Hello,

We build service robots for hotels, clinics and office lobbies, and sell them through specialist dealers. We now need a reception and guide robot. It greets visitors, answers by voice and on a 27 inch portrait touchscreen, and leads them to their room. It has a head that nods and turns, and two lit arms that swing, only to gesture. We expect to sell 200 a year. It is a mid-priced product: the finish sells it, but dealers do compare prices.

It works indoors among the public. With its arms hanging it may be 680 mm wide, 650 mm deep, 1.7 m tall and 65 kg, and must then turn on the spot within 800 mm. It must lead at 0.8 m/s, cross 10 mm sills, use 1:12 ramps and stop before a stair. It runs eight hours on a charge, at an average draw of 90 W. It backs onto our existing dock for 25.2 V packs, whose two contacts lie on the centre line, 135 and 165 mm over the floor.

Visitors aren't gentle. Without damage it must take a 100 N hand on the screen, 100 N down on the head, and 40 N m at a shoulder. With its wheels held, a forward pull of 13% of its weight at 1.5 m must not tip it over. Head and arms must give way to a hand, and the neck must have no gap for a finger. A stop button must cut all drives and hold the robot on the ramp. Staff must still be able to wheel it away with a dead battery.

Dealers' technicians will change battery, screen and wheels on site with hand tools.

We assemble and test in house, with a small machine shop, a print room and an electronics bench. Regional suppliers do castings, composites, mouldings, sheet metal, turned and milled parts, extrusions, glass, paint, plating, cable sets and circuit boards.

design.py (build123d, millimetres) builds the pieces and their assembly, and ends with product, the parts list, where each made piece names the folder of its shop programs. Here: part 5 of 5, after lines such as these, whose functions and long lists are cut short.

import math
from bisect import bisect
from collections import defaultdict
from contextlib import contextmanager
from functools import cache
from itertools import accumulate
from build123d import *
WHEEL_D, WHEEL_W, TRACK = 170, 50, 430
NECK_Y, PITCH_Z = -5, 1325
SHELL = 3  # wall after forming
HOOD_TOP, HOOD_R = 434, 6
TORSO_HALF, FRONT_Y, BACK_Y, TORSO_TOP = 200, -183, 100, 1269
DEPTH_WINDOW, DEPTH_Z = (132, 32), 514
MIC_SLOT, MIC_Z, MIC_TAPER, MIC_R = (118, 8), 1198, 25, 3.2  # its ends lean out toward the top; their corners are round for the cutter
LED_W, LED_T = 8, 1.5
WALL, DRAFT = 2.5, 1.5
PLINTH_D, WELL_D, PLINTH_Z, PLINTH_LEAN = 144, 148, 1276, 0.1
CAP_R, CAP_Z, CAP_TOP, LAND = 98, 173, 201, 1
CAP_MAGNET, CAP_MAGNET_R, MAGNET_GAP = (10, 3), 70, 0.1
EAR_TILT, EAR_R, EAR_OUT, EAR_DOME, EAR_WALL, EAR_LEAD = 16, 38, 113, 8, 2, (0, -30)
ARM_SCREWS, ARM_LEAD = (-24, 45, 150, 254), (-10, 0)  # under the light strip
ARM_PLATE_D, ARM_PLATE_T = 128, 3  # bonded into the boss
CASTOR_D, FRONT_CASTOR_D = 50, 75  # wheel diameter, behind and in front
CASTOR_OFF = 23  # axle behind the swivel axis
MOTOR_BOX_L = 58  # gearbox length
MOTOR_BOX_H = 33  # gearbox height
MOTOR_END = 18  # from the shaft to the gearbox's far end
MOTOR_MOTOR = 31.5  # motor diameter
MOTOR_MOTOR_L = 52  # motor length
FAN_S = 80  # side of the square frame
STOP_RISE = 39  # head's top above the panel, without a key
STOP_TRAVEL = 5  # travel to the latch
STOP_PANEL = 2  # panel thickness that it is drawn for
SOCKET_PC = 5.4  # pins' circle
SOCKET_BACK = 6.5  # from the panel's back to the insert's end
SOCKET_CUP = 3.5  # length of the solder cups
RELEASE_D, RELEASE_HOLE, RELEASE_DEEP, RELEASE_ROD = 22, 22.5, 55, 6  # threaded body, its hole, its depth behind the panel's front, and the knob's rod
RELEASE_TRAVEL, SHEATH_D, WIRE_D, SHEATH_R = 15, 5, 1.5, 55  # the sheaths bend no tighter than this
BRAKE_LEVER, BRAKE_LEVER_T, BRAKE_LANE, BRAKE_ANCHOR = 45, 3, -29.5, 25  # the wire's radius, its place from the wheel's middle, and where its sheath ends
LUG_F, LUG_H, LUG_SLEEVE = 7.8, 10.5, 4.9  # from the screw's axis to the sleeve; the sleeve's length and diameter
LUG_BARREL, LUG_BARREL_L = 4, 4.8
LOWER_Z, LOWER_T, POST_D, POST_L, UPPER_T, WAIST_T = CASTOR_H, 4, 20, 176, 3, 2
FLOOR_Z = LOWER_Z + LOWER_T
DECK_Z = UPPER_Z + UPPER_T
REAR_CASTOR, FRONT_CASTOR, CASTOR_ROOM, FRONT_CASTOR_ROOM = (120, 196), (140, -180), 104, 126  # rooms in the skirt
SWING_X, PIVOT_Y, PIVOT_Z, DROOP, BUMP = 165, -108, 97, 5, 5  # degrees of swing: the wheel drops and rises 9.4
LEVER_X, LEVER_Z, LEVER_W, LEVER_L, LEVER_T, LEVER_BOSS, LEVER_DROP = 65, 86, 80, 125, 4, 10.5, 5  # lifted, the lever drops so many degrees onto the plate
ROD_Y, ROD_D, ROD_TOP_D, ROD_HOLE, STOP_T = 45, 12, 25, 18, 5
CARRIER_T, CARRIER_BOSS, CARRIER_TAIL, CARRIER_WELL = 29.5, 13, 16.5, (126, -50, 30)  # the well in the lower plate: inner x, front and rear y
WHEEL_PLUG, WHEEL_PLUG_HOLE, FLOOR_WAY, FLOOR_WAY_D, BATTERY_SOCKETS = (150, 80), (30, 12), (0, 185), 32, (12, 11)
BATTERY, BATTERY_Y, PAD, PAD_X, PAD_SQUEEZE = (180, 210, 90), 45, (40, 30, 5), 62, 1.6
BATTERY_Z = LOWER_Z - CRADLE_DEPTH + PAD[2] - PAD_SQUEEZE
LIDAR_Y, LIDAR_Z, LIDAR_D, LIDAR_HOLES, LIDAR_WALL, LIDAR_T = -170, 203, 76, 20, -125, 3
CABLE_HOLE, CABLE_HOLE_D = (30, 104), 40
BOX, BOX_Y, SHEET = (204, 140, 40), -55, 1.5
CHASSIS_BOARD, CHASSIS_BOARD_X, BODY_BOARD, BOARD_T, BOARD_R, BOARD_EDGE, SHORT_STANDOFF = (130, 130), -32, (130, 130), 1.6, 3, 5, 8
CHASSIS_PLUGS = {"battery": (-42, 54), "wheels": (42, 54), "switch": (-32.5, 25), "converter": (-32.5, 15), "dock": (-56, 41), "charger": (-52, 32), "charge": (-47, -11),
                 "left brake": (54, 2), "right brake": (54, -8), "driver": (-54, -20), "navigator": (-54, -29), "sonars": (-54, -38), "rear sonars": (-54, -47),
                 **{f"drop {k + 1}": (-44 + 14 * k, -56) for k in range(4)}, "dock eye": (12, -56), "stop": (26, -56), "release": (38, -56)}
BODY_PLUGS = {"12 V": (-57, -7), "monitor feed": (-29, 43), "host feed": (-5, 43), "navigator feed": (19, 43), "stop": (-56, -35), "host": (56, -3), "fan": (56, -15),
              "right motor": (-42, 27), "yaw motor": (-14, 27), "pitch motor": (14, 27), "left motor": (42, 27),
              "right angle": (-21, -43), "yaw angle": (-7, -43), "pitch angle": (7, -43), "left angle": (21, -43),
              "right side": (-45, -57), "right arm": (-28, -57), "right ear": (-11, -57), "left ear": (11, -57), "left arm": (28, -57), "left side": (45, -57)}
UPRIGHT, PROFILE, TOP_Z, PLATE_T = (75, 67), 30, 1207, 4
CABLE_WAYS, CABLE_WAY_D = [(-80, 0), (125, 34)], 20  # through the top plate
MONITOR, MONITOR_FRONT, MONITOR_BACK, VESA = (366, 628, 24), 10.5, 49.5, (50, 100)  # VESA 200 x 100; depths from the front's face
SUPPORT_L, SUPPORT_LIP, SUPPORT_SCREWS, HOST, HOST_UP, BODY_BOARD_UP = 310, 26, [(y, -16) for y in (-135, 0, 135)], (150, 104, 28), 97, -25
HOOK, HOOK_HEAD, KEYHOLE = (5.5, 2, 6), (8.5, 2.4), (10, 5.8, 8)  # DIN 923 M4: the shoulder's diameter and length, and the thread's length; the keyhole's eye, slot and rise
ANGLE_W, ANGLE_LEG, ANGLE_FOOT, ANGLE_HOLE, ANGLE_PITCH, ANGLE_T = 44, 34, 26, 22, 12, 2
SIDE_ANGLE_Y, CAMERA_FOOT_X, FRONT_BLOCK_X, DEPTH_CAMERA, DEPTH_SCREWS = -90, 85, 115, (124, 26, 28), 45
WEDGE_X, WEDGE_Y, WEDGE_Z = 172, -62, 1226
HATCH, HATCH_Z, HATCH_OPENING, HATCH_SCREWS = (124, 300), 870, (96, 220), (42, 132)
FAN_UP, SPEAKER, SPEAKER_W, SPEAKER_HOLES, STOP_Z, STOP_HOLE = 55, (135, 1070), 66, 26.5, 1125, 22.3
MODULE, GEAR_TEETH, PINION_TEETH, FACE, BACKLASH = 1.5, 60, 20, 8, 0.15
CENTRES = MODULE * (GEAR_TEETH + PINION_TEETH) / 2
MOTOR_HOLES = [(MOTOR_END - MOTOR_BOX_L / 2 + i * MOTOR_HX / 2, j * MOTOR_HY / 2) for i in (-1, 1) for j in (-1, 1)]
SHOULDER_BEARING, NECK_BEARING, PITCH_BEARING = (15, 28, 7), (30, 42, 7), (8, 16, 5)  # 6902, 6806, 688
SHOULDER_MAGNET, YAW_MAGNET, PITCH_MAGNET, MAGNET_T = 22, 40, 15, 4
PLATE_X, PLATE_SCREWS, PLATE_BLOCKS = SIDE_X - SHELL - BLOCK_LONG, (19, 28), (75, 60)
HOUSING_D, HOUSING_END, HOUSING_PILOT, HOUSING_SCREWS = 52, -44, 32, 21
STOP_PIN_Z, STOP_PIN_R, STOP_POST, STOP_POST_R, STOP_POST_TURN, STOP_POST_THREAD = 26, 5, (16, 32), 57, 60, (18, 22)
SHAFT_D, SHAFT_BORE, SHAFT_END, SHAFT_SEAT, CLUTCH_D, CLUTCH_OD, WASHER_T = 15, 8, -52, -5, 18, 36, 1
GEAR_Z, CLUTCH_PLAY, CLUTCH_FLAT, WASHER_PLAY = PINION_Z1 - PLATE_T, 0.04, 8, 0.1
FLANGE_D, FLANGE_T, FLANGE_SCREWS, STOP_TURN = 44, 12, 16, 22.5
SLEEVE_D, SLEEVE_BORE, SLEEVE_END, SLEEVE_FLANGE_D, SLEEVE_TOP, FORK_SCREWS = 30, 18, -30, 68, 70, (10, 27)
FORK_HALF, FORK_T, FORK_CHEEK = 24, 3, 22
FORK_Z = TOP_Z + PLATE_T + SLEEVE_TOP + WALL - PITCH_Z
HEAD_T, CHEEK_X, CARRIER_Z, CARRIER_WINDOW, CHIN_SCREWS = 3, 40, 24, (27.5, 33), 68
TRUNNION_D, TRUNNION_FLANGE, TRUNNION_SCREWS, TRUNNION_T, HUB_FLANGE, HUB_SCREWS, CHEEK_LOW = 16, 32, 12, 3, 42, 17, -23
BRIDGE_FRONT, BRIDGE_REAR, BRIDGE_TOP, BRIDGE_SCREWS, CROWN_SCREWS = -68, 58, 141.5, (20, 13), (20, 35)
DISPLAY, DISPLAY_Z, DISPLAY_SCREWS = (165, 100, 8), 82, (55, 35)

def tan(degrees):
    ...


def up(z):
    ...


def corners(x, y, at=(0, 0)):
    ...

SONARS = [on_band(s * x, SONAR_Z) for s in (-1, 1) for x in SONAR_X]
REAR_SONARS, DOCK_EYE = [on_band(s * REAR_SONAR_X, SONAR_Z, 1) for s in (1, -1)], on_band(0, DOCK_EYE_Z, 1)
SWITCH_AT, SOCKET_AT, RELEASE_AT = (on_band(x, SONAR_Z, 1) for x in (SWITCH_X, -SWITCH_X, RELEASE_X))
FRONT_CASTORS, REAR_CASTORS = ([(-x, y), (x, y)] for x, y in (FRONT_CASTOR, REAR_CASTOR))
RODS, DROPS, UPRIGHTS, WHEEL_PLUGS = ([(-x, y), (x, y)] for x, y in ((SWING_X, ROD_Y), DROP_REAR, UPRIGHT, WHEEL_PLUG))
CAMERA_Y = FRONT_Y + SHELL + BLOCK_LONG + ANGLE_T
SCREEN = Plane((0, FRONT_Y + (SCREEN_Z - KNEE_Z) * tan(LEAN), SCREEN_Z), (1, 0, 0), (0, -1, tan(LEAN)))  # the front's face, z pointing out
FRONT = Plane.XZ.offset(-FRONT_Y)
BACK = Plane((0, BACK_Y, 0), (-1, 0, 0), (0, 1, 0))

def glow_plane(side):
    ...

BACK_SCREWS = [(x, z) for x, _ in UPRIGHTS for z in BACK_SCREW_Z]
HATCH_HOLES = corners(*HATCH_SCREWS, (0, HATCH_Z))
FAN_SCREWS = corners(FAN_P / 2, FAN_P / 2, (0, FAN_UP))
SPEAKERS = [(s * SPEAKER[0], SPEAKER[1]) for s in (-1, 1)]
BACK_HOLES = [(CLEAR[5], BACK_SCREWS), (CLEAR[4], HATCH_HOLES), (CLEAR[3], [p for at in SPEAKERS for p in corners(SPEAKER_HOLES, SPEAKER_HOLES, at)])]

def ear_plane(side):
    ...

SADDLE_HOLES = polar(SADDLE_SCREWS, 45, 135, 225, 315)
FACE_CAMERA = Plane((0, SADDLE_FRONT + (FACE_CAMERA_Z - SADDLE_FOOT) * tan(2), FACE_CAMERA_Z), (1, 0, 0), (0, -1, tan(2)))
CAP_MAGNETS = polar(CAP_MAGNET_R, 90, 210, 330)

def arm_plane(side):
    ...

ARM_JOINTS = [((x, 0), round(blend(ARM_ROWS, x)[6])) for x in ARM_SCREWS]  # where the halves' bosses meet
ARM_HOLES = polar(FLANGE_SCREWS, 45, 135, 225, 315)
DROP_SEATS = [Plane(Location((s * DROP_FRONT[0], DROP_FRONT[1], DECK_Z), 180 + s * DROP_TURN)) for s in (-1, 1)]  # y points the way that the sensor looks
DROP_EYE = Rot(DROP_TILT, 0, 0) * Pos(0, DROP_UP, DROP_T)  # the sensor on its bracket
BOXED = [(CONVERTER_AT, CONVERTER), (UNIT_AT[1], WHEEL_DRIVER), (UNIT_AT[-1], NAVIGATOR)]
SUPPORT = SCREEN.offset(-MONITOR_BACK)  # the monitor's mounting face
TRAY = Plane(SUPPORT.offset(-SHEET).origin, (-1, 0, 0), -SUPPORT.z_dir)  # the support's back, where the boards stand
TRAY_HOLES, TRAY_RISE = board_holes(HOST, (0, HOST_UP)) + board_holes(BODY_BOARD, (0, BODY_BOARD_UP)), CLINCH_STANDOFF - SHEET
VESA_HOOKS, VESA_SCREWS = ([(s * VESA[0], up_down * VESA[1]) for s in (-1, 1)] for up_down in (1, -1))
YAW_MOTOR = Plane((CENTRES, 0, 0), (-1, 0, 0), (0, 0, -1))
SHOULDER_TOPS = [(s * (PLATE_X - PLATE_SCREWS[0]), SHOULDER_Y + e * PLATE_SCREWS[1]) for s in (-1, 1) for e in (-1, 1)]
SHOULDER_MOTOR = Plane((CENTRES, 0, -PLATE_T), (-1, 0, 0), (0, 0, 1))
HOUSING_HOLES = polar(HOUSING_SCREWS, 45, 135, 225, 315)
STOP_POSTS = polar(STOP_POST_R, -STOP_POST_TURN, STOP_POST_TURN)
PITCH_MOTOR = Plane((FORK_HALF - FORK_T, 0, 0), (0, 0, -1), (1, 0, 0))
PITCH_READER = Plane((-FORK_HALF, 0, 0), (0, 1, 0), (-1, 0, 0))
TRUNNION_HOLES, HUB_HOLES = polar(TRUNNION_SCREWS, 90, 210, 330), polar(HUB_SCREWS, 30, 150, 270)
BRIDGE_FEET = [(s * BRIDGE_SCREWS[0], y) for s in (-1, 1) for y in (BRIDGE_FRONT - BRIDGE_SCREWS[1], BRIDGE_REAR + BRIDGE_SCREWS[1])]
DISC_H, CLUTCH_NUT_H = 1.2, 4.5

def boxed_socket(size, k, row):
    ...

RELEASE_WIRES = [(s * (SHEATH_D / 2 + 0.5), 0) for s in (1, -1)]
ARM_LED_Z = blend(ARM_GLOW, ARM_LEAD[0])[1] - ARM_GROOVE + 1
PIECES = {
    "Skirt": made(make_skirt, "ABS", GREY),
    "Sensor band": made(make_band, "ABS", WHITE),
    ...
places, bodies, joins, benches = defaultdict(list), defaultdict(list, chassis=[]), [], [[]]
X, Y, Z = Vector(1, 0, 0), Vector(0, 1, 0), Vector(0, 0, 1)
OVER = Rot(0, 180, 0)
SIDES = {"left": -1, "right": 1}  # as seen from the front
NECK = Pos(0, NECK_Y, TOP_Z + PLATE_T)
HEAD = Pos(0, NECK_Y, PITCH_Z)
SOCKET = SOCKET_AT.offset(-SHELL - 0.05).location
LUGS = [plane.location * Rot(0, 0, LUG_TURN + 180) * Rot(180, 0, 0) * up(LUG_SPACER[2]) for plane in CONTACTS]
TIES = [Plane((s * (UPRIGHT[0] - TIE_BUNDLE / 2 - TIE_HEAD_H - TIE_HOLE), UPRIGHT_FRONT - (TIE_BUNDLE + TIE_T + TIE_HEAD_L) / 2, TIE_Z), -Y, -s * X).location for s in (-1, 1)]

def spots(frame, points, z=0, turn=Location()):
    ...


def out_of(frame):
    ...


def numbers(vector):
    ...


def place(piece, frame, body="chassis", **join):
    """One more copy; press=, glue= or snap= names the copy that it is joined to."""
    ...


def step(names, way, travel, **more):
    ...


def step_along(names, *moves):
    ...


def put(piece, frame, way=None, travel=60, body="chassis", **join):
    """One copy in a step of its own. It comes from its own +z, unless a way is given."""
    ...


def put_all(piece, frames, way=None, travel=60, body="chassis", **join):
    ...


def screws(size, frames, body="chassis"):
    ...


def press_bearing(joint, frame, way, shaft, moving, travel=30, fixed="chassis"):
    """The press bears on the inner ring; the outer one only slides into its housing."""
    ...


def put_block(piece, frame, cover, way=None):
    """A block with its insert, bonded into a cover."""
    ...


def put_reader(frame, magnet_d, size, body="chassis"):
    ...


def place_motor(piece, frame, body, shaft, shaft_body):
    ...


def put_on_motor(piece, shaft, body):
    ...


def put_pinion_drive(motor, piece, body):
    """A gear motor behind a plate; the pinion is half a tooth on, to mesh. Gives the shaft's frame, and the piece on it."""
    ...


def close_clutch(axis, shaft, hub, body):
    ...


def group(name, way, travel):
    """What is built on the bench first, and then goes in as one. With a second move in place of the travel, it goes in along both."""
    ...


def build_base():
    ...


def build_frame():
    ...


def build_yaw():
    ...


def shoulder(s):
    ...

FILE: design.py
def build_shoulder(side, s):
    frame, arm, width = shoulder(s), f"{side} arm", SHOULDER_BEARING[2]
    turn, spring = frame * Rot(0, 0, s * STOP_TURN), frame * up(GEAR_Z - WASHER_T - DISC_H)
    with group(f"{side} shoulder", -Z, 60):
        put("Shoulder plate", frame)
        put("Shoulder housing", frame, -s * X)
        screws("M4x12", spots(frame, HOUSING_HOLES))
        put_all("Stop post", spots(frame, STOP_POSTS))
        screws("M8x20", spots(frame, STOP_POSTS, -PLATE_T, OVER))
        put_pinion_drive(frame * SHOULDER_MOTOR.location, "Pinion", f"{side} pinion")
        with group(f"{side} clutch", s * X, 80):
            shaft = put("Shoulder shaft", turn, body=arm)
            put("Arm stop pin", turn * Pos(STOP_PIN_R, 0, STOP_PIN_Z) * Rot(0, 90, 0), travel=20, body=arm, glue=shaft)
            put("Friction washer", turn * up(GEAR_Z + FACE), -s * X, 80, arm)
            put("Shoulder gear", frame * up(GEAR_Z), -s * X, 80, arm)
            put("Friction washer", turn * up(GEAR_Z - WASHER_T), -s * X, 80, arm)
            put("Disc spring", spring, -s * X, 80, arm)
            put("Clutch nut", spring * up(-CLUTCH_NUT_H), -s * X, 80, arm)
            press_bearing("Shoulder", frame * up(SHAFT_SEAT - width), -s * X, shaft, arm, 60)
        press_bearing("Shoulder", frame * up(HOUSING_END), -s * X, shaft, arm)
        put("Shoulder circlip", frame * up(HOUSING_END) * OVER, travel=20, body=arm, snap=shaft)
        put("Shoulder magnet", frame * up(HOUSING_END - 2) * OVER, travel=20, body=arm, glue=shaft)
        put_reader(frame * up(HOUSING_END) * Rot(180, 0, 0), SHOULDER_MAGNET, "M3x10")


def build_top():
    with group("top plate", Z, 200):
        put_all("Top grommet", spots(NECK, CABLE_WAYS, -PLATE_T), travel=20, snap=put("Top plate", NECK))
        build_yaw()
        for side, s in SIDES.items():
            build_shoulder(side, s)
        screws("M4x8", spots(up(TOP_Z), SHOULDER_TOPS, PLATE_T))
    screws("M8x20", spots(up(TOP_Z), UPRIGHTS, PLATE_T))


def build_monitor():
    """With back and front off, it comes out alone: two screws from behind, then up out of its keyholes."""
    with group("monitor", SUPPORT.y_dir * KEYHOLE[2], -260 * Y):
        step([place("Monitor", SUPPORT.location), place("Touch glass", SCREEN.location * up(-MONITOR_FRONT))], -Y, 60)
        put("Screen gasket", SCREEN.location * up(-MONITOR_FRONT), travel=10, glue="Touch glass-1")
        put_all("Hook screw", spots(SUPPORT.location, VESA_HOOKS, turn=OVER), travel=10)
    screws("M4x8", spots(TRAY.location, VESA_SCREWS))


def build_front():
    low = [Plane((s * FRONT_BLOCK_X, CAMERA_Y - ANGLE_T, HOOD_TOP + ANGLE_HOLE), -X, Y).location for s in (-1, 1)]
    high = [Plane((s * WEDGE_X, WEDGE_Y, WEDGE_Z), -X, Y).location for s in (-1, 1)]
    with group("front", -Y, 220):
        front = put("Torso front", Location())
        put("Depth window", FRONT.location * Pos(0, DEPTH_Z, -SHELL), glue=front)
        put_all("Apron return", [Plane.YZ.offset(x).location for x in (-TORSO_HALF, TORSO_HALF - SHELL)], Y, 30, glue=front)
        put("Microphone array", up(MIC_Z), Y, glue=front)
        for piece, frames in (("Long block", low), ("Wedge block", high)):
            for frame in frames:
                put_block(piece, frame, front)
    screws("M4x8", [frame * up(ANGLE_T) for frame in low])
    screws("M4x10", [frame * up(PLATE_T) for frame in high])


def build_side(side, s):
    down, out = PLATE_BLOCKS
    high, low = spots(shoulder(s), [(down, -out), (down, out)], turn=OVER), Plane((s * PLATE_X, SIDE_ANGLE_Y, HOOD_TOP + ANGLE_HOLE), Z, -s * X).location
    with group(f"{side} side", s * X, 80):
        cover = put(f"{side.title()} side cover", Location())
        put("Lap strip", Plane(SCREEN.origin + s * TORSO_HALF * X, s * X, s * SCREEN.y_dir).location, -s * X, 30, glue=cover)
        diffuser = put("Side diffuser", glow_plane(s).location, glue=cover)
        put("Side LED strip", glow_plane(s).location, -s * X, glue=diffuser)
        for frame in (*high, low):
            put_block("Long block", frame, cover)
    screws("M4x8", [low * up(ANGLE_T)])
    step_along([place("Screw M4x10", frame * up(PLATE_T)) for frame in high], -14 * s * X, -150 * Z, 260 * Y)  # through the open back


def build_back():
    wall, stop, hatch = BACK.location, BACK.location * Pos(0, STOP_Z), BACK.location * Pos(0, HATCH_Z)
    with group("back", Y, 200):
        back = put("Torso back", Location())
        put_all("Back block", spots(wall, BACK_SCREWS, -SHELL), -Y, glue=back)
        for frame in spots(wall, HATCH_HOLES, -SHELL):
            put_block("Hatch block", frame, back, -Y)
        put_all("Speaker", spots(wall, SPEAKERS, -SHELL), -Y)
        screws("M3x10", spots(wall, BACK_HOLES[2][1]))
        put_all("Lock nut M3", spots(wall, BACK_HOLES[2][1], -SHELL - 3, OVER), travel=8)
        step([place("Stop button body", stop), place("Stop button head", stop, "stop button")], Y, 30)
        put("Stop button nut", stop * up(STOP_PANEL - SHELL), -Y, 20)
        put("Stop button contacts", stop, -Y, 20)
    screws("M5x25", spots(wall, BACK_SCREWS))
    with group("hatch", Y, 60):
        put("Hatch", hatch)
        step([place(f"Fan {part}", hatch * Pos(0, FAN_UP) * OVER) for part in ("frame", "rotor", "leads")], -Y, 30)
        put_all("Tapping screw 5.5x9.5", spots(hatch, FAN_SCREWS, SHELL), travel=14)
    screws("M4x12", spots(wall, HATCH_HOLES, SHELL))


def build_pitch():
    motor, hub, pivot = HEAD * PITCH_MOTOR.location, HEAD * Plane.YZ.location, HEAD * PITCH_READER.location
    pin = HEAD * Plane((0, 0, 0), -Y, -X).location
    put("Neck fork", HEAD, body="neck")
    shaft = hub * up(FORK_HALF - FORK_T) * Rot(0, 0, 180)
    step_along(place_motor("Pitch motor", motor, "neck", shaft, "head"), -2 * X, 70 * Y)
    screws("M4x8", spots(motor, MOTOR_HOLES, FORK_T), "neck")
    put_reader(pivot, PITCH_MAGNET, "M3x8", "neck")
    put("Head carrier", HEAD, travel=140, body="head")
    slip_hub = put_on_motor("Slip hub", shaft, "head")
    put("Pitch hub", hub, travel=30, body="head")
    with group("pitch pivot", -X, 40):  # with its bearing on, it slides through the carrier's cheek into the fork, and is drawn the same way
        journal = put("Pitch pivot", pin, body="head")
        put("Pitch magnet", pin * up(FORK_HALF + 6 - MAGNET_T), X, 20, "head", glue=journal)
        press_bearing("Pitch", pin * up(FORK_HALF + 1 - PITCH_BEARING[2]), X, journal, "head", 10, "neck")
    for frame, points in ((hub, HUB_HOLES), (pin, TRUNNION_HOLES)):
        screws("M3x6", spots(frame, points, CHEEK_X + TRUNNION_T), "head")
    close_clutch("Pitch", shaft, slip_hub, "head")


def build_chin():
    with group("chin", -Z, 200):
        chin = put("Chin", HEAD, body="head")
        put("Visor", HEAD, (Y + Z).normalized(), 100, "head", glue=chin)
        for side, s in SIDES.items():
            ear = HEAD * ear_plane(s).location
            with group(f"{side} ear", out_of(ear), 40):
                diffuser = put("Ear diffuser", ear, body="head", glue=chin)
                put("Ear LED ring", ear, -out_of(ear), 20, "head", glue=diffuser)
                put("Ear cap", ear * up(0.1), body="head", glue=diffuser)
    put_all("Tapping screw 2.9x13", spots(HEAD, corners(CHIN_SCREWS, CHIN_SCREWS), CARRIER_Z + HEAD_T), travel=16, body="head")


def build_head():
    with group("saddle", Z, 90):
        put("Face camera", FACE_CAMERA.location, -FACE_CAMERA.z_dir, 15, glue=put("Saddle", Location()))
    screws("M3x6", spots(Pos(0, NECK_Y, PLINTH_Z), SADDLE_HOLES))
    put("Neck collar", HEAD, body="neck")
    with group("pitch unit", Z, 80):
        build_pitch()
        build_chin()
    screws("M4x12", spots(HEAD, corners(*FORK_SCREWS), FORK_Z + FORK_T), "neck")
    face = HEAD * Plane((0, BRIDGE_FRONT, DISPLAY_Z), X, -Y).location
    with group("eye display", Z, 140):
        put("Head bridge", HEAD, body="head")
        put("Eye display", face, body="head")
        screws("M3x8", spots(face, corners(*DISPLAY_SCREWS), -HEAD_T, OVER), "head")
    screws("M3x6", spots(HEAD, BRIDGE_FEET, CARRIER_Z + 2 * HEAD_T), "head")
    crown = put("Crown", HEAD, travel=90, body="head")
    screws("M3x6", spots(HEAD, corners(*CROWN_SCREWS), BRIDGE_TOP + WALL), "head")
    below = put_all("Cap magnet", spots(HEAD, CAP_MAGNETS, CAP_Z), body="head", glue=crown)
    with group("head cap", Z, 60):  # a suction cup lifts it off the crown's screws
        cap = put("Head cap", HEAD * up(CAP_Z), body="head")
        above = put_all("Cap magnet", spots(HEAD, CAP_MAGNETS, CAP_Z + CAP_MAGNET[1] + MAGNET_GAP), -Z, 10, "head", glue=cap)
    joins.extend([*pair, "magnet"] for pair in zip(above, below))


def build_arm(side, s):
    frame, arm = arm_plane(s).location, f"{side} arm"
    with group(f"{side} inner shell", s * X, 60):
        inner = put("Arm inner shell", frame, body=arm)
        put("Arm plate", frame * up(WALL), body=arm, glue=inner)
    screws("M4x12", spots(frame, ARM_HOLES, WALL + ARM_PLATE_T), arm)
    shell = put("Arm outer shell", frame, body=arm, press=inner)
    put_all("Tapping screw 2.9x13", [frame * Pos(*at, z + WALL) for at, z in ARM_JOINTS], travel=50, body=arm)
    put("Arm diffuser", frame, body=arm, glue=put("Arm LED strip", frame, body=arm, glue=shell))


def build():
    build_base()
    build_frame()
    build_top()
    for side, s in SIDES.items():
        build_side(side, s)
    build_head()
    for side, s in SIDES.items():
        build_arm(side, s)
    build_monitor()
    build_front()
    build_back()  # last, when all leads are plugged in


def copies(piece):
    make, *sizes = PIECES[piece][0]
    shape = make(*sizes)
    return [frame * shape for frame in places[piece]]


# ======================================================================== axes and drives
# The ranges are the controller's. Hard stops stand 3 to 9 degrees beyond each end; head and arms give their peak torque where their clutches slip.
YAW_RANGE, PITCH_RANGE, ARM_RANGE, RATIO = [-45, 45], [-15, 15], [-20, 60], GEAR_TEETH // PINION_TEETH


def joint(name, on, at, axis, kind="hinge", moves=None, **more):
    return {"name": name, "type": kind, "on": on, "moves": moves or name, "at": numbers(at), "axis": numbers(axis), **more}


def mechanism():
    joints = [joint("head yaw", "chassis", NECK.position, Z, moves="neck", range=YAW_RANGE),
              joint("yaw pinion", "chassis", NECK.position + CENTRES * X, Z),
              joint("head pitch", "neck", HEAD.position, X, moves="head", range=PITCH_RANGE),
              joint("stop button", "chassis", (0, BACK_Y + STOP_RISE, STOP_Z), -Y, "slide", range=[0, STOP_TRAVEL]),
              joint("brake release", "chassis", RELEASE_AT.origin, RELEASE_AT.z_dir, "slide", range=[0, RELEASE_TRAVEL], holds_by=["Release knob-1", "Release body-1"])]
    couples = [{"follows": "yaw pinion", "drive": "head yaw", "ratio": -RATIO, "between": ["Yaw pinion-1", "Yaw gear-1"]}]
    drives = [{"joint": "head yaw", "by": ["Gear motor box-1", "Gear motor shaft-1"], "rated": 4.8, "peak": 5, "speed": 60},
              {"joint": "head pitch", "by": ["Pitch motor box-1", "Pitch motor shaft-1"], "rated": 2, "peak": 2.4, "speed": 48}]
    stops, followers, wheels, release_ratio = [], [], [], round(math.degrees(1 / BRAKE_LEVER), 2)
    for k, (side, s) in enumerate(SIDES.items(), 1):
        hub, pivot, carrier = Vector(s * TRACK / 2, 0, WHEEL_D / 2), shoulder(s).position, f"{side} carrier"
        joints += [joint(f"{side} suspension", "chassis", (s * SWING_X, PIVOT_Y, PIVOT_Z), X, moves=carrier, range=[-DROOP, BUMP], holds_by="load"),
                   joint(f"{side} lever", "chassis", (s * LEVER_X, FRONT_CASTOR[1], LEVER_Z), -s * Y, range=[-LEVER_DROP, LEVER_DROP], holds_by="load"),
                   joint(f"{side} brake lever", carrier, hub, -X, range=[0, RELEASE_TRAVEL * release_ratio]),
                   joint(f"{side} wheel", carrier, hub, X),
                   joint(f"{side} shoulder", "chassis", pivot, -X, moves=f"{side} arm", range=ARM_RANGE),
                   joint(f"{side} pinion", "chassis", pivot - CENTRES * Z, -X)]
        couples.append({"follows": f"{side} pinion", "drive": f"{side} shoulder", "ratio": -RATIO, "between": [f"Pinion-{k}", f"Shoulder gear-{k}"]})
        couples.append({"follows": f"{side} brake lever", "drive": "brake release", "ratio": release_ratio, "cable": True})
        drives += [{"joint": f"{side} wheel", "by": [f"Hub motor stator-{k}", f"Hub motor rotor-{k}"], "rated": 5, "peak": 10, "speed": 675, "brake": True},
                   {"joint": f"{side} shoulder", "by": [f"Gear motor box-{k + 1}", f"Gear motor shaft-{k + 1}"], "rated": 3, "peak": 4, "speed": 48}]
        stops += [{"joint": f"{side} suspension", "at": at, "between": [f"Wheel carrier-{k}", f"Bump stop-{n}"]} for at, n in ((BUMP, 2 * k - 1), (-DROOP, 2 * k))]
        followers.append({"joint": f"{side} lever", "between": [f"Castor lever-{k}", f"Nose buffer-{k}"], "toward": 1})
        wheels.append([f"{side} wheel", f"Hub motor tyre-{k}"])
        for piece, n, on, (x, y), d in (("Front castor", k, f"{side} lever", FRONT_CASTORS[k - 1], FRONT_CASTOR_D), ("Castor", k + 2, "chassis", REAR_CASTORS[k - 1], CASTOR_D)):
            joints += [joint(f"castor {n}", on, (x, y, LOWER_Z), Z), joint(f"castor wheel {n}", f"castor {n}", (x, y + CASTOR_OFF, d / 2), X)]
            wheels.append([f"castor wheel {n}", f"{piece} wheel-{k}"])
    return {"joints": joints, "couples": couples, "followers": followers, "drives": drives, "stops": stops, "rolls": {"along": [0, -1, 0], "wheels": wheels}}

# ======================================================================== electrics
# Rails:  25.2 V from the battery (21 V empty, 29.4 V full, 30 A), 26 A at the most, branching on the chassis board:
#           20 A fuse, two 30 A relays in series, wheel driver: 12.5 A at peak torque and speed, 15 A from an empty battery;
#           15 A fuse, main switch, converter: 9 A at the most, 3 A in service; from there a 2 A fuse for stop loop, brakes (0.33 A each) and controller.
#         12 V, 15 A from the converter, 14.4 A at the most, branching on the body board, with a fuse to suit each lead:
#           gear motors 8.3 A (10 A fuse), monitor 2.5 A (5 A), host 1.5 A (3 A), navigation computer 1 A (3 A), lights, fan, stop loop and controller 1.1 A (2 A).
#         5 V, 0.5 A at least, on each board for its controller and sensors. Lidar, cameras, microphones and eye display take 5 V from their computer.
#         Contact bars or socket charge through a changeover relay, a 7.5 A fuse and the battery's one-way port, 5 A. The cord's own voltage throws the relay, so the bars are
#         dead unless they lie on the dock. Each has its own sense input: with the cord in, the controller won't drive; from the dock it drives off.
#         It draws 90 W in service (monitor 30, computers 20, sensors, eyes and lights 20, driving, brakes and losses 20): 8 hours from 85% of 880 Wh.
# Stop:   the button's first contact feeds both wheel relays and both brake coils, the second the body board's relay (the four gear motors).
#         Button, main switch, a blown fuse or an empty battery lets the springs apply the brakes: 4 N m a wheel, of which a 1:12 ramp takes 2.
#         To wheel it by hand, with or without power, the knob on the band's rear corner is pulled and turned: two Bowden cables lift both brakes, and its switch,
#         in series with the button's first contact, keeps the wheel relays open until it is back in. It then rolls with about 20 N.
#         The computers stay on. A diode leads what the wheels feed back to the battery, and the worms hold head and arms.
#         The first relay charges the driver through 47 ohm before the second closes; the voltage behind them shows if either has welded.
# Wheels: each hub motor's phases, encoder and brake run in one cable out of its axle to a connector in the lower plate;
#         from there a cable goes to the wheel driver, 15 A a channel, and a pair to the brake's output on the chassis board.
# Head and arms: each gear motor comes with a pair of wires and a plug for its H-bridge on the body board, limited to 2.4 A (pitch: 1.1 A); each angle reader goes to an analogue input.
# Chassis board: front and rear sonars, dock receiver, four drop sensors, serial lines to wheel driver and navigation computer.  Navigation computer: lidar, Ethernet to the host.
# Body board: side, arm and ear lights, fan, serial line to the host.  Host: monitor, eye display, both cameras, microphones, speakers.
POWER, SIGNAL = "black rubber", "grey plastic"


def cable(d, finish, *route, radius=None):
    """Straight runs with round corners. A body's name stands before the points that it carries."""
    body, points = "chassis", []
    for item in route:
        if isinstance(item, str):
            body = item
        else:
            points.append((body, Vector(item)))
    legs = [b - a for (_, a), (_, b) in zip(points, points[1:])]
    through = [(*points[0], legs[0])]
    for k, ((body, corner), a, b) in enumerate(zip(points[1:], legs, legs[1:])):
        room = min(a.length * (0.95 if k == 0 else 0.49), b.length * (0.95 if k == len(legs) - 2 else 0.49))
        reach = min(max((radius or 4 * d) * tan(a.get_angle(b) / 2), d), room)
        through += [(body, corner - a.normalized() * reach, a), (body, corner + b.normalized() * reach, b)]
    through.append((*points[-1], legs[-1]))
    return [{"d": d, "finish": finish, "through": [[body, numbers(p), numbers(way.normalized())] for body, p, way in through]}]


def pair(d, route, *ends, red=1):
    """A red and a black wire side by side, which part for their two terminals. red: the side, along x, of the plug's plus."""
    beside = lambda s: [p if isinstance(p, str) else Vector(p) + Vector(1, 0.6, 0.6) * (0.5 * s * d) for p in route]
    return [wire for s, end in zip((-1, 1), ends) for wire in cable(d, "red plastic" if s == red else "black plastic", *beside(s), *end)]


def seen_from(frame, *points):
    return [(frame * Pos(*p)).position for p in points]


def chassis_plug(name, z):
    """Out of the plug, up to a height."""
    x, y = CHASSIS_PLUGS[name][0] + CHASSIS_BOARD_X, CHASSIS_PLUGS[name][1] + BOX_Y
    return [(x, y, DECK_Z + SHEET + SHORT_STANDOFF + BOARD_T), (x, y, z)]


def unit_socket(unit, k, row, out=30):
    """Into one of the three sockets of a row on converter (0), wheel driver (1) or navigation computer (2)."""
    plane, size = BOXED[unit]
    return seen_from(plane.location, *[(*boxed_socket(size, k, row), size[2] + depth) for depth in (out, -5)])


def parted(points, step):
    """The two ends of a pair."""
    return [[p + s * step for p in points] for s in (-1, 1)]


def tray_plug(u, v, high, y, z=None):
    """Out of a plug behind the screen, back to a depth, then up or down."""
    foot = TRAY.from_local_coords((u, v, TRAY_RISE + high))
    bend = foot + TRAY.z_dir * ((y - foot.Y) / TRAY.z_dir.Y)
    return [foot, bend] + [Vector(bend.X, y, z)] * (z is not None)


def body_plug(name, y, z=None):
    return tray_plug(BODY_PLUGS[name][0], BODY_PLUGS[name][1] + BODY_BOARD_UP, BOARD_T, y, z)


def host_plug(k, row, y, z=None):
    return tray_plug(24 * k, HOST_UP + row * (HOST[1] / 2 - 8), 12, y, z)


def down_grommet(s, dx, dy, top, bottom):
    x, y = s * (CABLE_HOLE[0] + dx), CABLE_HOLE[1] + dy
    return [(x, y, top), (x, y, bottom)]


def up_to_unit(unit, k, row, x, y):
    """From under the waist plate, up through its window and into a socket beside an upright."""
    lead, socket = unit_socket(unit, k, row)
    return [(x, y, 385), (x, y, 452), (lead.X, lead.Y, 475), lead, socket]


def through_tie(side, dx, dy):
    """Down through the cable tie on an upright."""
    return [TIES[side].position + Vector(dx, dy, dz) for dz in (45, -40)]


def motor_tags(motor, lead):
    x, z = MOTOR_END - MOTOR_BOX_L - MOTOR_MOTOR_L - 6, -MOTOR_BOX_H / 2
    return [seen_from(motor, Vector(x, y, z) + Vector(lead), (x, y, z)) for y in (-0.33 * MOTOR_MOTOR, 0.33 * MOTOR_MOTOR)]


def base_harness():
    def battery_end(s):
        x, y, z = s * BATTERY_SOCKETS[0], BATTERY_Y + BATTERY[1] / 2, BATTERY_Z + BATTERY_SOCKETS[1]
        return [Vector(x / 2, FLOOR_WAY[1], 190), Vector(x / 2, FLOOR_WAY[1], z), Vector(x, y - 5, z)]

    cables = pair(4.2, [*chassis_plug("battery", 310), *down_grommet(-1, 3, 7, 310, 205)], *parted(battery_end(-1), 2.2 * X))
    cables += pair(2.4, [*chassis_plug("charge", 322), *down_grommet(-1, -6, 8, 322, 205)], *parted(battery_end(1), 1.3 * X))
    cables += pair(3, [*chassis_plug("switch", 320), *down_grommet(1, 4, 8, 320, 205), (80, 190, 190)], *[seen_from(SWITCH_AT.location, (0, y, -50), (0, y, -23)) for y in (-3.5, 3.5)])
    cups = [seen_from(SOCKET, (s * SOCKET_PC / 2, 0, -36), (s * SOCKET_PC / 2, 0, -SOCKET_BACK - SOCKET_CUP)) for s in (-1, 1)]
    cables += pair(2.4, [*chassis_plug("charger", 328), *down_grommet(-1, -10, 1, 328, 200), (-78, 185, 175)], *cups)
    cables += pair(2.4, [*chassis_plug("dock", 334), *down_grommet(1, -5, 8, 334, 200), (32, 185, 175)],
                   *[seen_from(lug, (LUG_F + LUG_H + 14, 0, 35), (LUG_F + LUG_H + 14, 0, LUG_BARREL / 2), (LUG_F, 0, LUG_BARREL / 2)) for lug in LUGS[::-1]], red=-1)
    cables += pair(1.4, [*chassis_plug("release", 325), *down_grommet(1, 5, -11, 325, 195), (100, 150, 195)],
                   *[seen_from(RELEASE_AT.location, (x, 7, -RELEASE_DEEP - 25), (x, 7, -RELEASE_DEEP)) for x in (1, -1)])
    cables += cable(2.4, SIGNAL, *chassis_plug("dock eye", 312), *down_grommet(1, -11, 1, 312, 205), *seen_from(DOCK_EYE.location, (0, 0, -45), (0, 0, -16)))
    for (side, s), (x, y) in zip(SIDES.items(), WHEEL_PLUGS):
        inner = s * (CARRIER_WELL[0] + 6)
        cables += cable(6, POWER, f"{side} carrier", (s * (SWING_X - CARRIER_T / 2), 0, WHEEL_D / 2), (inner, 0, WHEEL_D / 2), (inner, 0, 42), "chassis", (x, y, 42), (x, y, FLOOR_Z - 10))
        cables += cable(6, POWER, (x - 4 * s, y, FLOOR_Z + 10), (x - 4 * s, y, 175), *down_grommet(s, 0, -1, 320, 195)[::-1], (35, 25, 345), *up_to_unit(1, (s - 1) // 2, 1, 100, 4 + 4 * s))
        cables += pair(1.4, [*chassis_plug(f"{side} brake", 304), *down_grommet(s, 11, 1, 304, 185)], *parted([Vector(x + 8 * s, y, z) for z in (165, FLOOR_Z + 10)], 0.8 * X), red=-1)
    for k, seat in enumerate(DROP_SEATS, 1):
        cables += cable(2.4, SIGNAL, *chassis_plug(f"drop {k}", 302), *seen_from(seat.location * DROP_EYE, (0, 0, 65), (0, 0, 8)))
    for k, (s, (x, y)) in enumerate(zip((-1, 1), DROPS), 3):
        cables += cable(2.4, SIGNAL, *chassis_plug(f"drop {k}", 299), *down_grommet(s, -5, -10, 299, 180), (x, y, 180), (x, y, FLOOR_Z + 8))
    front = [*chassis_plug("sonars", 305), *down_grommet(-1, 9, -7, 305, 204), (-95, 70, 204), (-95, -75, 204), (-170, -85, 204)]
    rear = [*chassis_plug("rear sonars", 308), *down_grommet(1, 9, -7, 308, 204), (90, 170, 204)]
    for route, chain in ((front, sorted(SONARS, key=lambda plane: plane.origin.X)), (rear, REAR_SONARS)):
        cables += cable(3, SIGNAL, *route, *seen_from(chain[0].location, (-3, 0, -45), (-3, 0, -16)))
        for a, b in zip(chain, chain[1:]):
            cables += cable(3, SIGNAL, *seen_from(a.location, (3, 0, -16), (3, 0, -36)), *seen_from(b.location, (-3, 0, -36), (-3, 0, -16)))
    cables += cable(3, SIGNAL, (0, LIDAR_Y + LIDAR_D / 2 - 4, 210), (0, -90, 210), *down_grommet(-1, 2, -11, 330, 210)[::-1], (-35, 25, 350), *up_to_unit(2, 1, 1, -100, 8))
    *route, lead, socket = up_to_unit(1, -1, -1, 90, 10)
    cables += pair(3.6, [*chassis_plug("wheels", 340), *route], *parted([lead, socket], 2 * X), red=-1)
    cables += cable(3, SIGNAL, *chassis_plug("driver", 340), *up_to_unit(1, 0, -1, 92, -4))
    cables += cable(3, SIGNAL, *chassis_plug("navigator", 345), *up_to_unit(2, 1, -1, -100, -2))
    cables += pair(3, [*chassis_plug("converter", 316)], *parted(unit_socket(0, 0, 1), 2 * Y))
    return cables


def release_cables():
    """Each sheath ends on its hub motor's anchor, and has slack for the swing arm."""
    cables = []
    for (side, s), at in zip(SIDES.items(), RELEASE_WIRES):
        lane = lambda y: Vector(s * (TRACK / 2 + BRAKE_LANE), y, WHEEL_D / 2 + BRAKE_LEVER)
        inside, start, lead = seen_from(RELEASE_AT.location, *[(*at, z) for z in (-2 * RELEASE_TRAVEL, -RELEASE_DEEP, -RELEASE_DEEP - 35)])
        route = [lead, f"{side} carrier", lane(lead.Y if s < 0 else ROD_Y + 45)]
        cables += cable(SHEATH_D, POWER, start, *route, lane(BRAKE_ANCHOR), radius=SHEATH_R)
        cables += cable(WIRE_D, "steel", "brake release", inside, "chassis", *route, f"{side} brake lever", lane(0), radius=SHEATH_R)
    return cables


def torso_harness():
    """The 12 V rail runs up the right upright, the stop loop up the left."""
    stop, waist = BACK.location * Pos(0, STOP_Z), lambda side, x: [*through_tie(side, 0, 0), (x, 12, 445), (x, 12, 390)]
    cables = pair(3.6, [*body_plug("12 V", -20, 640), *waist(1, 72)], *parted(unit_socket(0, 0, -1, 45), 2 * Y))
    cables += cable(4, POWER, *body_plug("monitor feed", -38, 680), *seen_from(SUPPORT.location, (60, -180, -50), (60, -180, 11)))
    cables += cable(4, POWER, *body_plug("host feed", -45), *host_plug(-2, -1, -45)[::-1])
    for d, finish, start, row in ((3, POWER, body_plug("navigator feed", -20, 665), -1), (4, SIGNAL, host_plug(2, -1, 10, 680), 1)):
        lead, socket = unit_socket(2, -1, row)
        cables += cable(d, finish, *start, (lead.X, lead.Y, start[-1].Z), lead, socket)
    entry = lambda x: [seen_from(stop, (x, e * 34, -62), (x, e * 34, -39), (x, e * 14, -39)) for e in (-1, 1)]
    cables += pair(1.8, [*chassis_plug("stop", 345), *waist(0, -78)[::-1], (-78, 44, 1040), (-5, 25, 1070)], *entry(5), red=-1)
    cables += pair(1.8, [*body_plug("stop", 20, 1040), (5, 25, 1070)], *entry(-5))
    cables += cable(3, SIGNAL, *body_plug("host", -35), *host_plug(1, -1, -35)[::-1])
    cables += cable(5, POWER, *host_plug(0, 1, -35, 1034), *seen_from(SUPPORT.location, (0, 180, 11)))
    cables += cable(4, SIGNAL, *host_plug(0, -1, -10, 600), (0, -100, DEPTH_Z), (0, CAMERA_Y - ANGLE_T, DEPTH_Z))
    cables += cable(4, SIGNAL, *host_plug(2, 1, -40, 1120), (-48, -75, 1160), (-48, -75, MIC_Z), (-48, -100, MIC_Z))
    cables += cable(1.5, SIGNAL, *host_plug(1, 1, -25, 1100), *seen_from(NECK, (*CABLE_WAYS[0], -41), (*CABLE_WAYS[0], 21)), (-34, -30, 1240), (-27, -32, 1265), (-22, -52, 1265),
                    *seen_from(FACE_CAMERA.location, (-10, 0, -14), (-10, 0, -WALL - 3.1)))
    cables += pair(1.4, [*body_plug("fan", 60, 845)], *[[(x, 92, 850), (x, BACK_Y - 0.9, 860), (x, BACK_Y - 0.7, HATCH_Z + FAN_UP - FAN_S / 2 - 12)] for x in (-0.7, 0.7)])
    cables += pair(1.8, [*body_plug("yaw motor", -5, 1060), *seen_from(NECK, (*CABLE_WAYS[1], -70), (*CABLE_WAYS[1], 42))], *motor_tags(NECK * YAW_MOTOR.location, (0, 0, -24)))
    cables += cable(2.4, SIGNAL, *body_plug("yaw angle", 32, 1040), *seen_from(NECK, (35, 55, -80), (35, 55, -6), (6, 48, -6), (4, 31, -6)))
    for side, s in SIDES.items():
        frame, arm = shoulder(s), arm_plane(s).location
        speaker = BACK.location * Pos(-s * SPEAKER[0], SPEAKER[1], -SHELL)
        cables += pair(1.8, [*host_plug(-1 - (s > 0), 1, 5 * s, 1035), (s * 110, 30, 1035)], *[seen_from(speaker, (x, -30, -45), (x, -30, -19)) for x in (-5, 5)])
        cables += pair(1.8, [*body_plug(f"{side} motor", -15, 860), (s * 130, -15, 880)], *motor_tags(frame * SHOULDER_MOTOR.location, (-40, 0, 0)))
        cables += cable(2.4, SIGNAL, *body_plug(f"{side} angle", -28, 1050), *seen_from(frame, (60, -19, -60), (35, -19, -47), (13, -19, -47)))
        route = [*body_plug(f"{side} arm", -2, 1090), *seen_from(frame, (0, 0, -90), (0, 0, -60)), f"{side} arm", *seen_from(arm, (0, 0, 10))]
        cables += pair(1.1, route, *[seen_from(arm * Pos(*ARM_LEAD), (0, y, 36), (0, y, ARM_LED_Z - 3)) for y in (-0.6, 0.6)])
        cables += pair(1.1, [*body_plug(f"{side} side", -55, 680), (s * 150, -60, 680)], *[seen_from(glow_plane(s).location, (0, y, -45), (0, y, -LED_T - 3)) for y in (-0.6, 0.6)])
    return cables


def head_harness():
    """Up through the neck sleeve, which gives it room to twist, and past the pitch axis."""
    def neck(x, y):
        return [*seen_from(NECK, (x, y, -75), (x, y, SLEEVE_END)), "neck", *seen_from(HEAD, (x, y, FORK_Z + 6))]

    rise = lambda y, z: seen_from(HEAD, (-16.3, y, -22), (-16.3, y, z))
    cables = cable(4, POWER, *host_plug(-1, -1, 25, 1060), *neck(-4.5, 0), *rise(0, 20), "head", *seen_from(HEAD, (-22, 0, 60), (-20, -30, DISPLAY_Z), (-8, -48, DISPLAY_Z), (-8, BRIDGE_FRONT, DISPLAY_Z)))
    cables += pair(1.8, [*body_plug("pitch motor", -20, 1060), *neck(-2, -5), *rise(-9, 118)], *motor_tags(HEAD * PITCH_MOTOR.location, (-20, 0, 0)))
    cables += cable(2.4, SIGNAL, *body_plug("pitch angle", 12, 1060), *neck(4, 0)[:-1], *seen_from(HEAD, (4, 0, -28), (0, 41, -24), (-27, 39, -14), (-27, 13, -14)))
    for (side, s), y, lane in zip(SIDES.items(), (6, 10), ((-2, 5), (1, 6))):
        round_motor = [(-18, 42, 55), (60, 42, 50)] if s > 0 else [(-50, 6, 50)]
        route = [*body_plug(f"{side} ear", 4, 1060), *neck(*lane), *rise(y, 20), "head", *seen_from(HEAD, (-18, y, 48), *round_motor)]
        cables += pair(1.1, route, *[seen_from(HEAD * ear_plane(s).location * Pos(*EAR_LEAD), (x, 0, -35), (x, 0, -6)) for x in (-0.6, 0.6)])
    return cables


def harness():
    return base_harness() + release_cables() + torso_harness() + head_harness()


if __name__ == "__main__":
    build()
    assembly = Compound(children=[
        *copies("Skirt"),  # Skirt
        *copies("Sensor band"),  # Sensor band
        *copies("Hood"),  # Hood
        *copies("Torso front"),  # Torso front
        *copies("Torso back"),  # Torso back
        *copies("Right side cover"),  # Right side cover
        *copies("Left side cover"),  # Left side cover
        *copies("Apron return"),  # Apron return
        *copies("Lap strip"),  # Lap strip
        *copies("Side diffuser"),  # Side diffuser
        *copies("Depth window"),  # Depth window
        *copies("Hatch"),  # Hatch
        *copies("Long block"),  # Long block
        *copies("Hatch block"),  # Hatch block
        *copies("Back block"),  # Back block
        *copies("Wedge block"),  # Wedge block
        *copies("Saddle"),  # Saddle
        *copies("Neck collar"),  # Neck collar
        *copies("Chin"),  # Chin
        *copies("Visor"),  # Visor
        *copies("Crown"),  # Crown
        *copies("Head cap"),  # Head cap
        *copies("Ear diffuser"),  # Ear diffuser
        *copies("Ear cap"),  # Ear cap
        *copies("Arm inner shell"),  # Arm inner shell
        *copies("Arm outer shell"),  # Arm outer shell
        *copies("Arm plate"),  # Arm plate
        *copies("Arm diffuser"),  # Arm diffuser
        *copies("Lower plate"),  # Lower plate
        *copies("Upper plate"),  # Upper plate
        *copies("Post"),  # Post
        *copies("Guide rod"),  # Guide rod
        *copies("Wheel carrier"),  # Wheel carrier
        *copies("Axle clamp"),  # Axle clamp
        *copies("Pivot bracket"),  # Pivot bracket
        *copies("Castor lever"),  # Castor lever
        *copies("Lever block"),  # Lever block
        *copies("Angle"),  # Angle
        *copies("Band bracket"),  # Band bracket
        *copies("Battery strap"),  # Battery strap
        *copies("Battery cradle"),  # Battery cradle
        *copies("Battery pad"),  # Battery pad
        *copies("Lidar bracket"),  # Lidar bracket
        *copies("Drop bracket"),  # Drop bracket
        *copies("Control box"),  # Control box
        *copies("Charging contact"),  # Charging contact
        *copies("Chassis board"),  # Chassis board
        *copies("Body board"),  # Body board
        *copies("Upright"),  # Upright
        *copies("Waist plate"),  # Waist plate
        *copies("Unit bracket"),  # Unit bracket
        *copies("Camera bracket"),  # Camera bracket
        *copies("Screen support"),  # Screen support
        *copies("Screen cheek"),  # Screen cheek
        *copies("Top plate"),  # Top plate
        *copies("Pinion"),  # Pinion
        *copies("Yaw pinion"),  # Yaw pinion
        *copies("Slip hub"),  # Slip hub
        *copies("Slip washer"),  # Slip washer
        *copies("Shoulder gear"),  # Shoulder gear
        *copies("Friction washer"),  # Friction washer
        *copies("Shoulder plate"),  # Shoulder plate
        *copies("Stop post"),  # Stop post
        *copies("Shoulder housing"),  # Shoulder housing
        *copies("Shoulder shaft"),  # Shoulder shaft
        *copies("Neck housing"),  # Neck housing
        *copies("Neck sleeve"),  # Neck sleeve
        *copies("Yaw gear"),  # Yaw gear
        *copies("Neck fork"),  # Neck fork
        *copies("Pitch hub"),  # Pitch hub
        *copies("Pitch pivot"),  # Pitch pivot
        *copies("Head carrier"),  # Head carrier
        *copies("Head bridge"),  # Head bridge
        *copies("Left anti-tip skid"),  # Left anti-tip skid
        *copies("Right anti-tip skid"),  # Right anti-tip skid
        *copies("Castor plate"),  # Castor plate
        *copies("Castor fork"),  # Castor fork
        *copies("Castor wheel"),  # Castor wheel
        *copies("Front castor plate"),  # Front castor plate
        *copies("Front castor fork"),  # Front castor fork
        *copies("Front castor wheel"),  # Front castor wheel
        *copies("Hub motor stator"),  # Hub motor stator
        *copies("Hub motor brake"),  # Hub motor brake
        *copies("Hub motor release"),  # Hub motor release
        *copies("Hub motor rotor"),  # Hub motor rotor
        *copies("Hub motor tyre"),  # Hub motor tyre
        *copies("Wheel connector"),  # Wheel connector
        *copies("Release body"),  # Release body
        *copies("Release knob"),  # Release knob
        *copies("Release nut"),  # Release nut
        *copies("Pivot screw"),  # Pivot screw
        *copies("Lever screw"),  # Lever screw
        *copies("Nose buffer"),  # Nose buffer
        *copies("Guide bush"),  # Guide bush
        *copies("Bump stop"),  # Bump stop
        *copies("Grommet"),  # Grommet
        *copies("Top grommet"),  # Top grommet
        *copies("Floor grommet"),  # Floor grommet
        *copies("Battery"),  # Battery
        *copies("Lidar"),  # Lidar
        *copies("Sonar"),  # Sonar
        *copies("Dock receiver"),  # Dock receiver
        *copies("Drop sensor"),  # Drop sensor
        *copies("Main switch"),  # Main switch
        *copies("Charging socket"),  # Charging socket
        *copies("Charging socket contacts"),  # Charging socket contacts
        *copies("Charging socket nut"),  # Charging socket nut
        *copies("Terminal spacer"),  # Terminal spacer
        *copies("Ring terminal"),  # Ring terminal
        *copies("Ring terminal sleeve"),  # Ring terminal sleeve
        *copies("Spring washer"),  # Spring washer
        *copies("Large washer"),  # Large washer
        *copies("Converter"),  # Converter
        *copies("Wheel driver"),  # Wheel driver
        *copies("Navigation computer"),  # Navigation computer
        *copies("Host computer"),  # Host computer
        *copies("Monitor"),  # Monitor
        *copies("Touch glass"),  # Touch glass
        *copies("Hook screw"),  # Hook screw
        *copies("Screen gasket"),  # Screen gasket
        *copies("Depth camera"),  # Depth camera
        *copies("Face camera"),  # Face camera
        *copies("Microphone array"),  # Microphone array
        *copies("Eye display"),  # Eye display
        *copies("Speaker"),  # Speaker
        *copies("Fan frame"),  # Fan frame
        *copies("Fan rotor"),  # Fan rotor
        *copies("Fan leads"),  # Fan leads
        *copies("Stop button body"),  # Stop button body
        *copies("Stop button head"),  # Stop button head
        *copies("Stop button nut"),  # Stop button nut
        *copies("Stop button contacts"),  # Stop button contacts
        *copies("Side LED strip"),  # Side LED strip
        *copies("Arm LED strip"),  # Arm LED strip
        *copies("Ear LED ring"),  # Ear LED ring
        *copies("Gear motor box"),  # Gear motor box
        *copies("Gear motor can"),  # Gear motor can
        *copies("Gear motor tags"),  # Gear motor tags
        *copies("Gear motor shaft"),  # Gear motor shaft
        *copies("Pitch motor box"),  # Pitch motor box
        *copies("Pitch motor can"),  # Pitch motor can
        *copies("Pitch motor tags"),  # Pitch motor tags
        *copies("Pitch motor shaft"),  # Pitch motor shaft
        *copies("Angle reader"),  # Angle reader
        *copies("Shoulder magnet"),  # Shoulder magnet
        *copies("Yaw magnet"),  # Yaw magnet
        *copies("Pitch magnet"),  # Pitch magnet
        *copies("Shoulder bearing inner"),  # Shoulder bearing inner
        *copies("Shoulder bearing outer"),  # Shoulder bearing outer
        *copies("Pitch bearing inner"),  # Pitch bearing inner
        *copies("Pitch bearing outer"),  # Pitch bearing outer
        *copies("Neck bearing inner"),  # Neck bearing inner
        *copies("Neck bearing outer"),  # Neck bearing outer
        *copies("Shoulder circlip"),  # Shoulder circlip
        *copies("Neck circlip"),  # Neck circlip
        *copies("Disc spring"),  # Disc spring
        *copies("Yaw disc spring"),  # Yaw disc spring
        *copies("Pitch disc spring"),  # Pitch disc spring
        *copies("Slip nut"),  # Slip nut
        *copies("Clutch nut"),  # Clutch nut
        *copies("Slot nut"),  # Slot nut
        *copies("Long standoff"),  # Long standoff
        *copies("Short standoff"),  # Short standoff
        *copies("Yaw stop pin"),  # Yaw stop pin
        *copies("Arm stop pin"),  # Arm stop pin
        *copies("Cross pin"),  # Cross pin
        *copies("Cap magnet"),  # Cap magnet
        *copies("Cable tie"),  # Cable tie
        *copies("Insert"),  # Insert
        *copies("Clinch standoff"),  # Clinch standoff
        *copies("Clinch nut M3"),  # Clinch nut M3
        *copies("Clinch nut M4"),  # Clinch nut M4
        *copies("Clinch nut M6"),  # Clinch nut M6
        *copies("Lock nut M3"),  # Lock nut M3
        *copies("Lock nut M4"),  # Lock nut M4
        *copies("Lock nut M10"),  # Lock nut M10
        *copies("Screw M3x6"),  # Screw M3x6
        *copies("Screw M3x8"),  # Screw M3x8
        *copies("Screw M3x10"),  # Screw M3x10
        *copies("Screw M4x6"),  # Screw M4x6
        *copies("Screw M4x8"),  # Screw M4x8
        *copies("Screw M4x10"),  # Screw M4x10
        *copies("Screw M4x12"),  # Screw M4x12
        *copies("Screw M5x10"),  # Screw M5x10
        *copies("Screw M5x25"),  # Screw M5x25
        *copies("Screw M6x10"),  # Screw M6x10
        *copies("Screw M6x16"),  # Screw M6x16
        *copies("Screw M6x20"),  # Screw M6x20
        *copies("Screw M8x20"),  # Screw M8x20
        *copies("Set screw M4x6"),  # Set screw M4x6
        *copies("Tapping screw 2.9x13"),  # Tapping screw 2.9x13
        *copies("Tapping screw 5.5x9.5"),  # Tapping screw 5.5x9.5
    ])

    product = {
        "name": "Reception and guide robot",
        "yearly": 200,
        "pieces": {piece: entry for piece, (_, entry) in PIECES.items()},
        "bodies": dict(bodies),
        "joins": joins,
        **mechanism(),
        "cables": harness(),
        "order": benches[0],
        "show": [
            {"light": True, "move": {"roll": 400}, "seconds": 1.5},
            {"move": {"head pitch": 14, "left shoulder": 25, "right shoulder": 25}, "seconds": 0.8},
            {"move": {"head pitch": -8, "left shoulder": 0, "right shoulder": 0}, "seconds": 0.8},
            {"move": {"head yaw": 45, "head pitch": 0, "right shoulder": 60, "left shoulder": -15}, "seconds": 1.3},
            {"move": {"head yaw": -30, "right shoulder": -15, "left shoulder": 55, "roll": 700}, "seconds": 1.6},
            {"move": {"head yaw": 0, "right shoulder": 0, "left shoulder": 0, "roll": 1000}, "seconds": 1.2}],
        "spec": {"size": [599, 559, 1526], "volts": 25.2, "watts": 90, "run_hours": 8,
                 "loads": [{"on": "Touch glass-1", "newtons": 100, "way": numbers(-SCREEN.z_dir)},  # a visitor's hand
                           {"on": "Crown-1", "newtons": 100, "way": [0, 0, -1]},
                           {"joint": "right shoulder", "newton_metres": 40}],
                 "grams": 55000},
    }
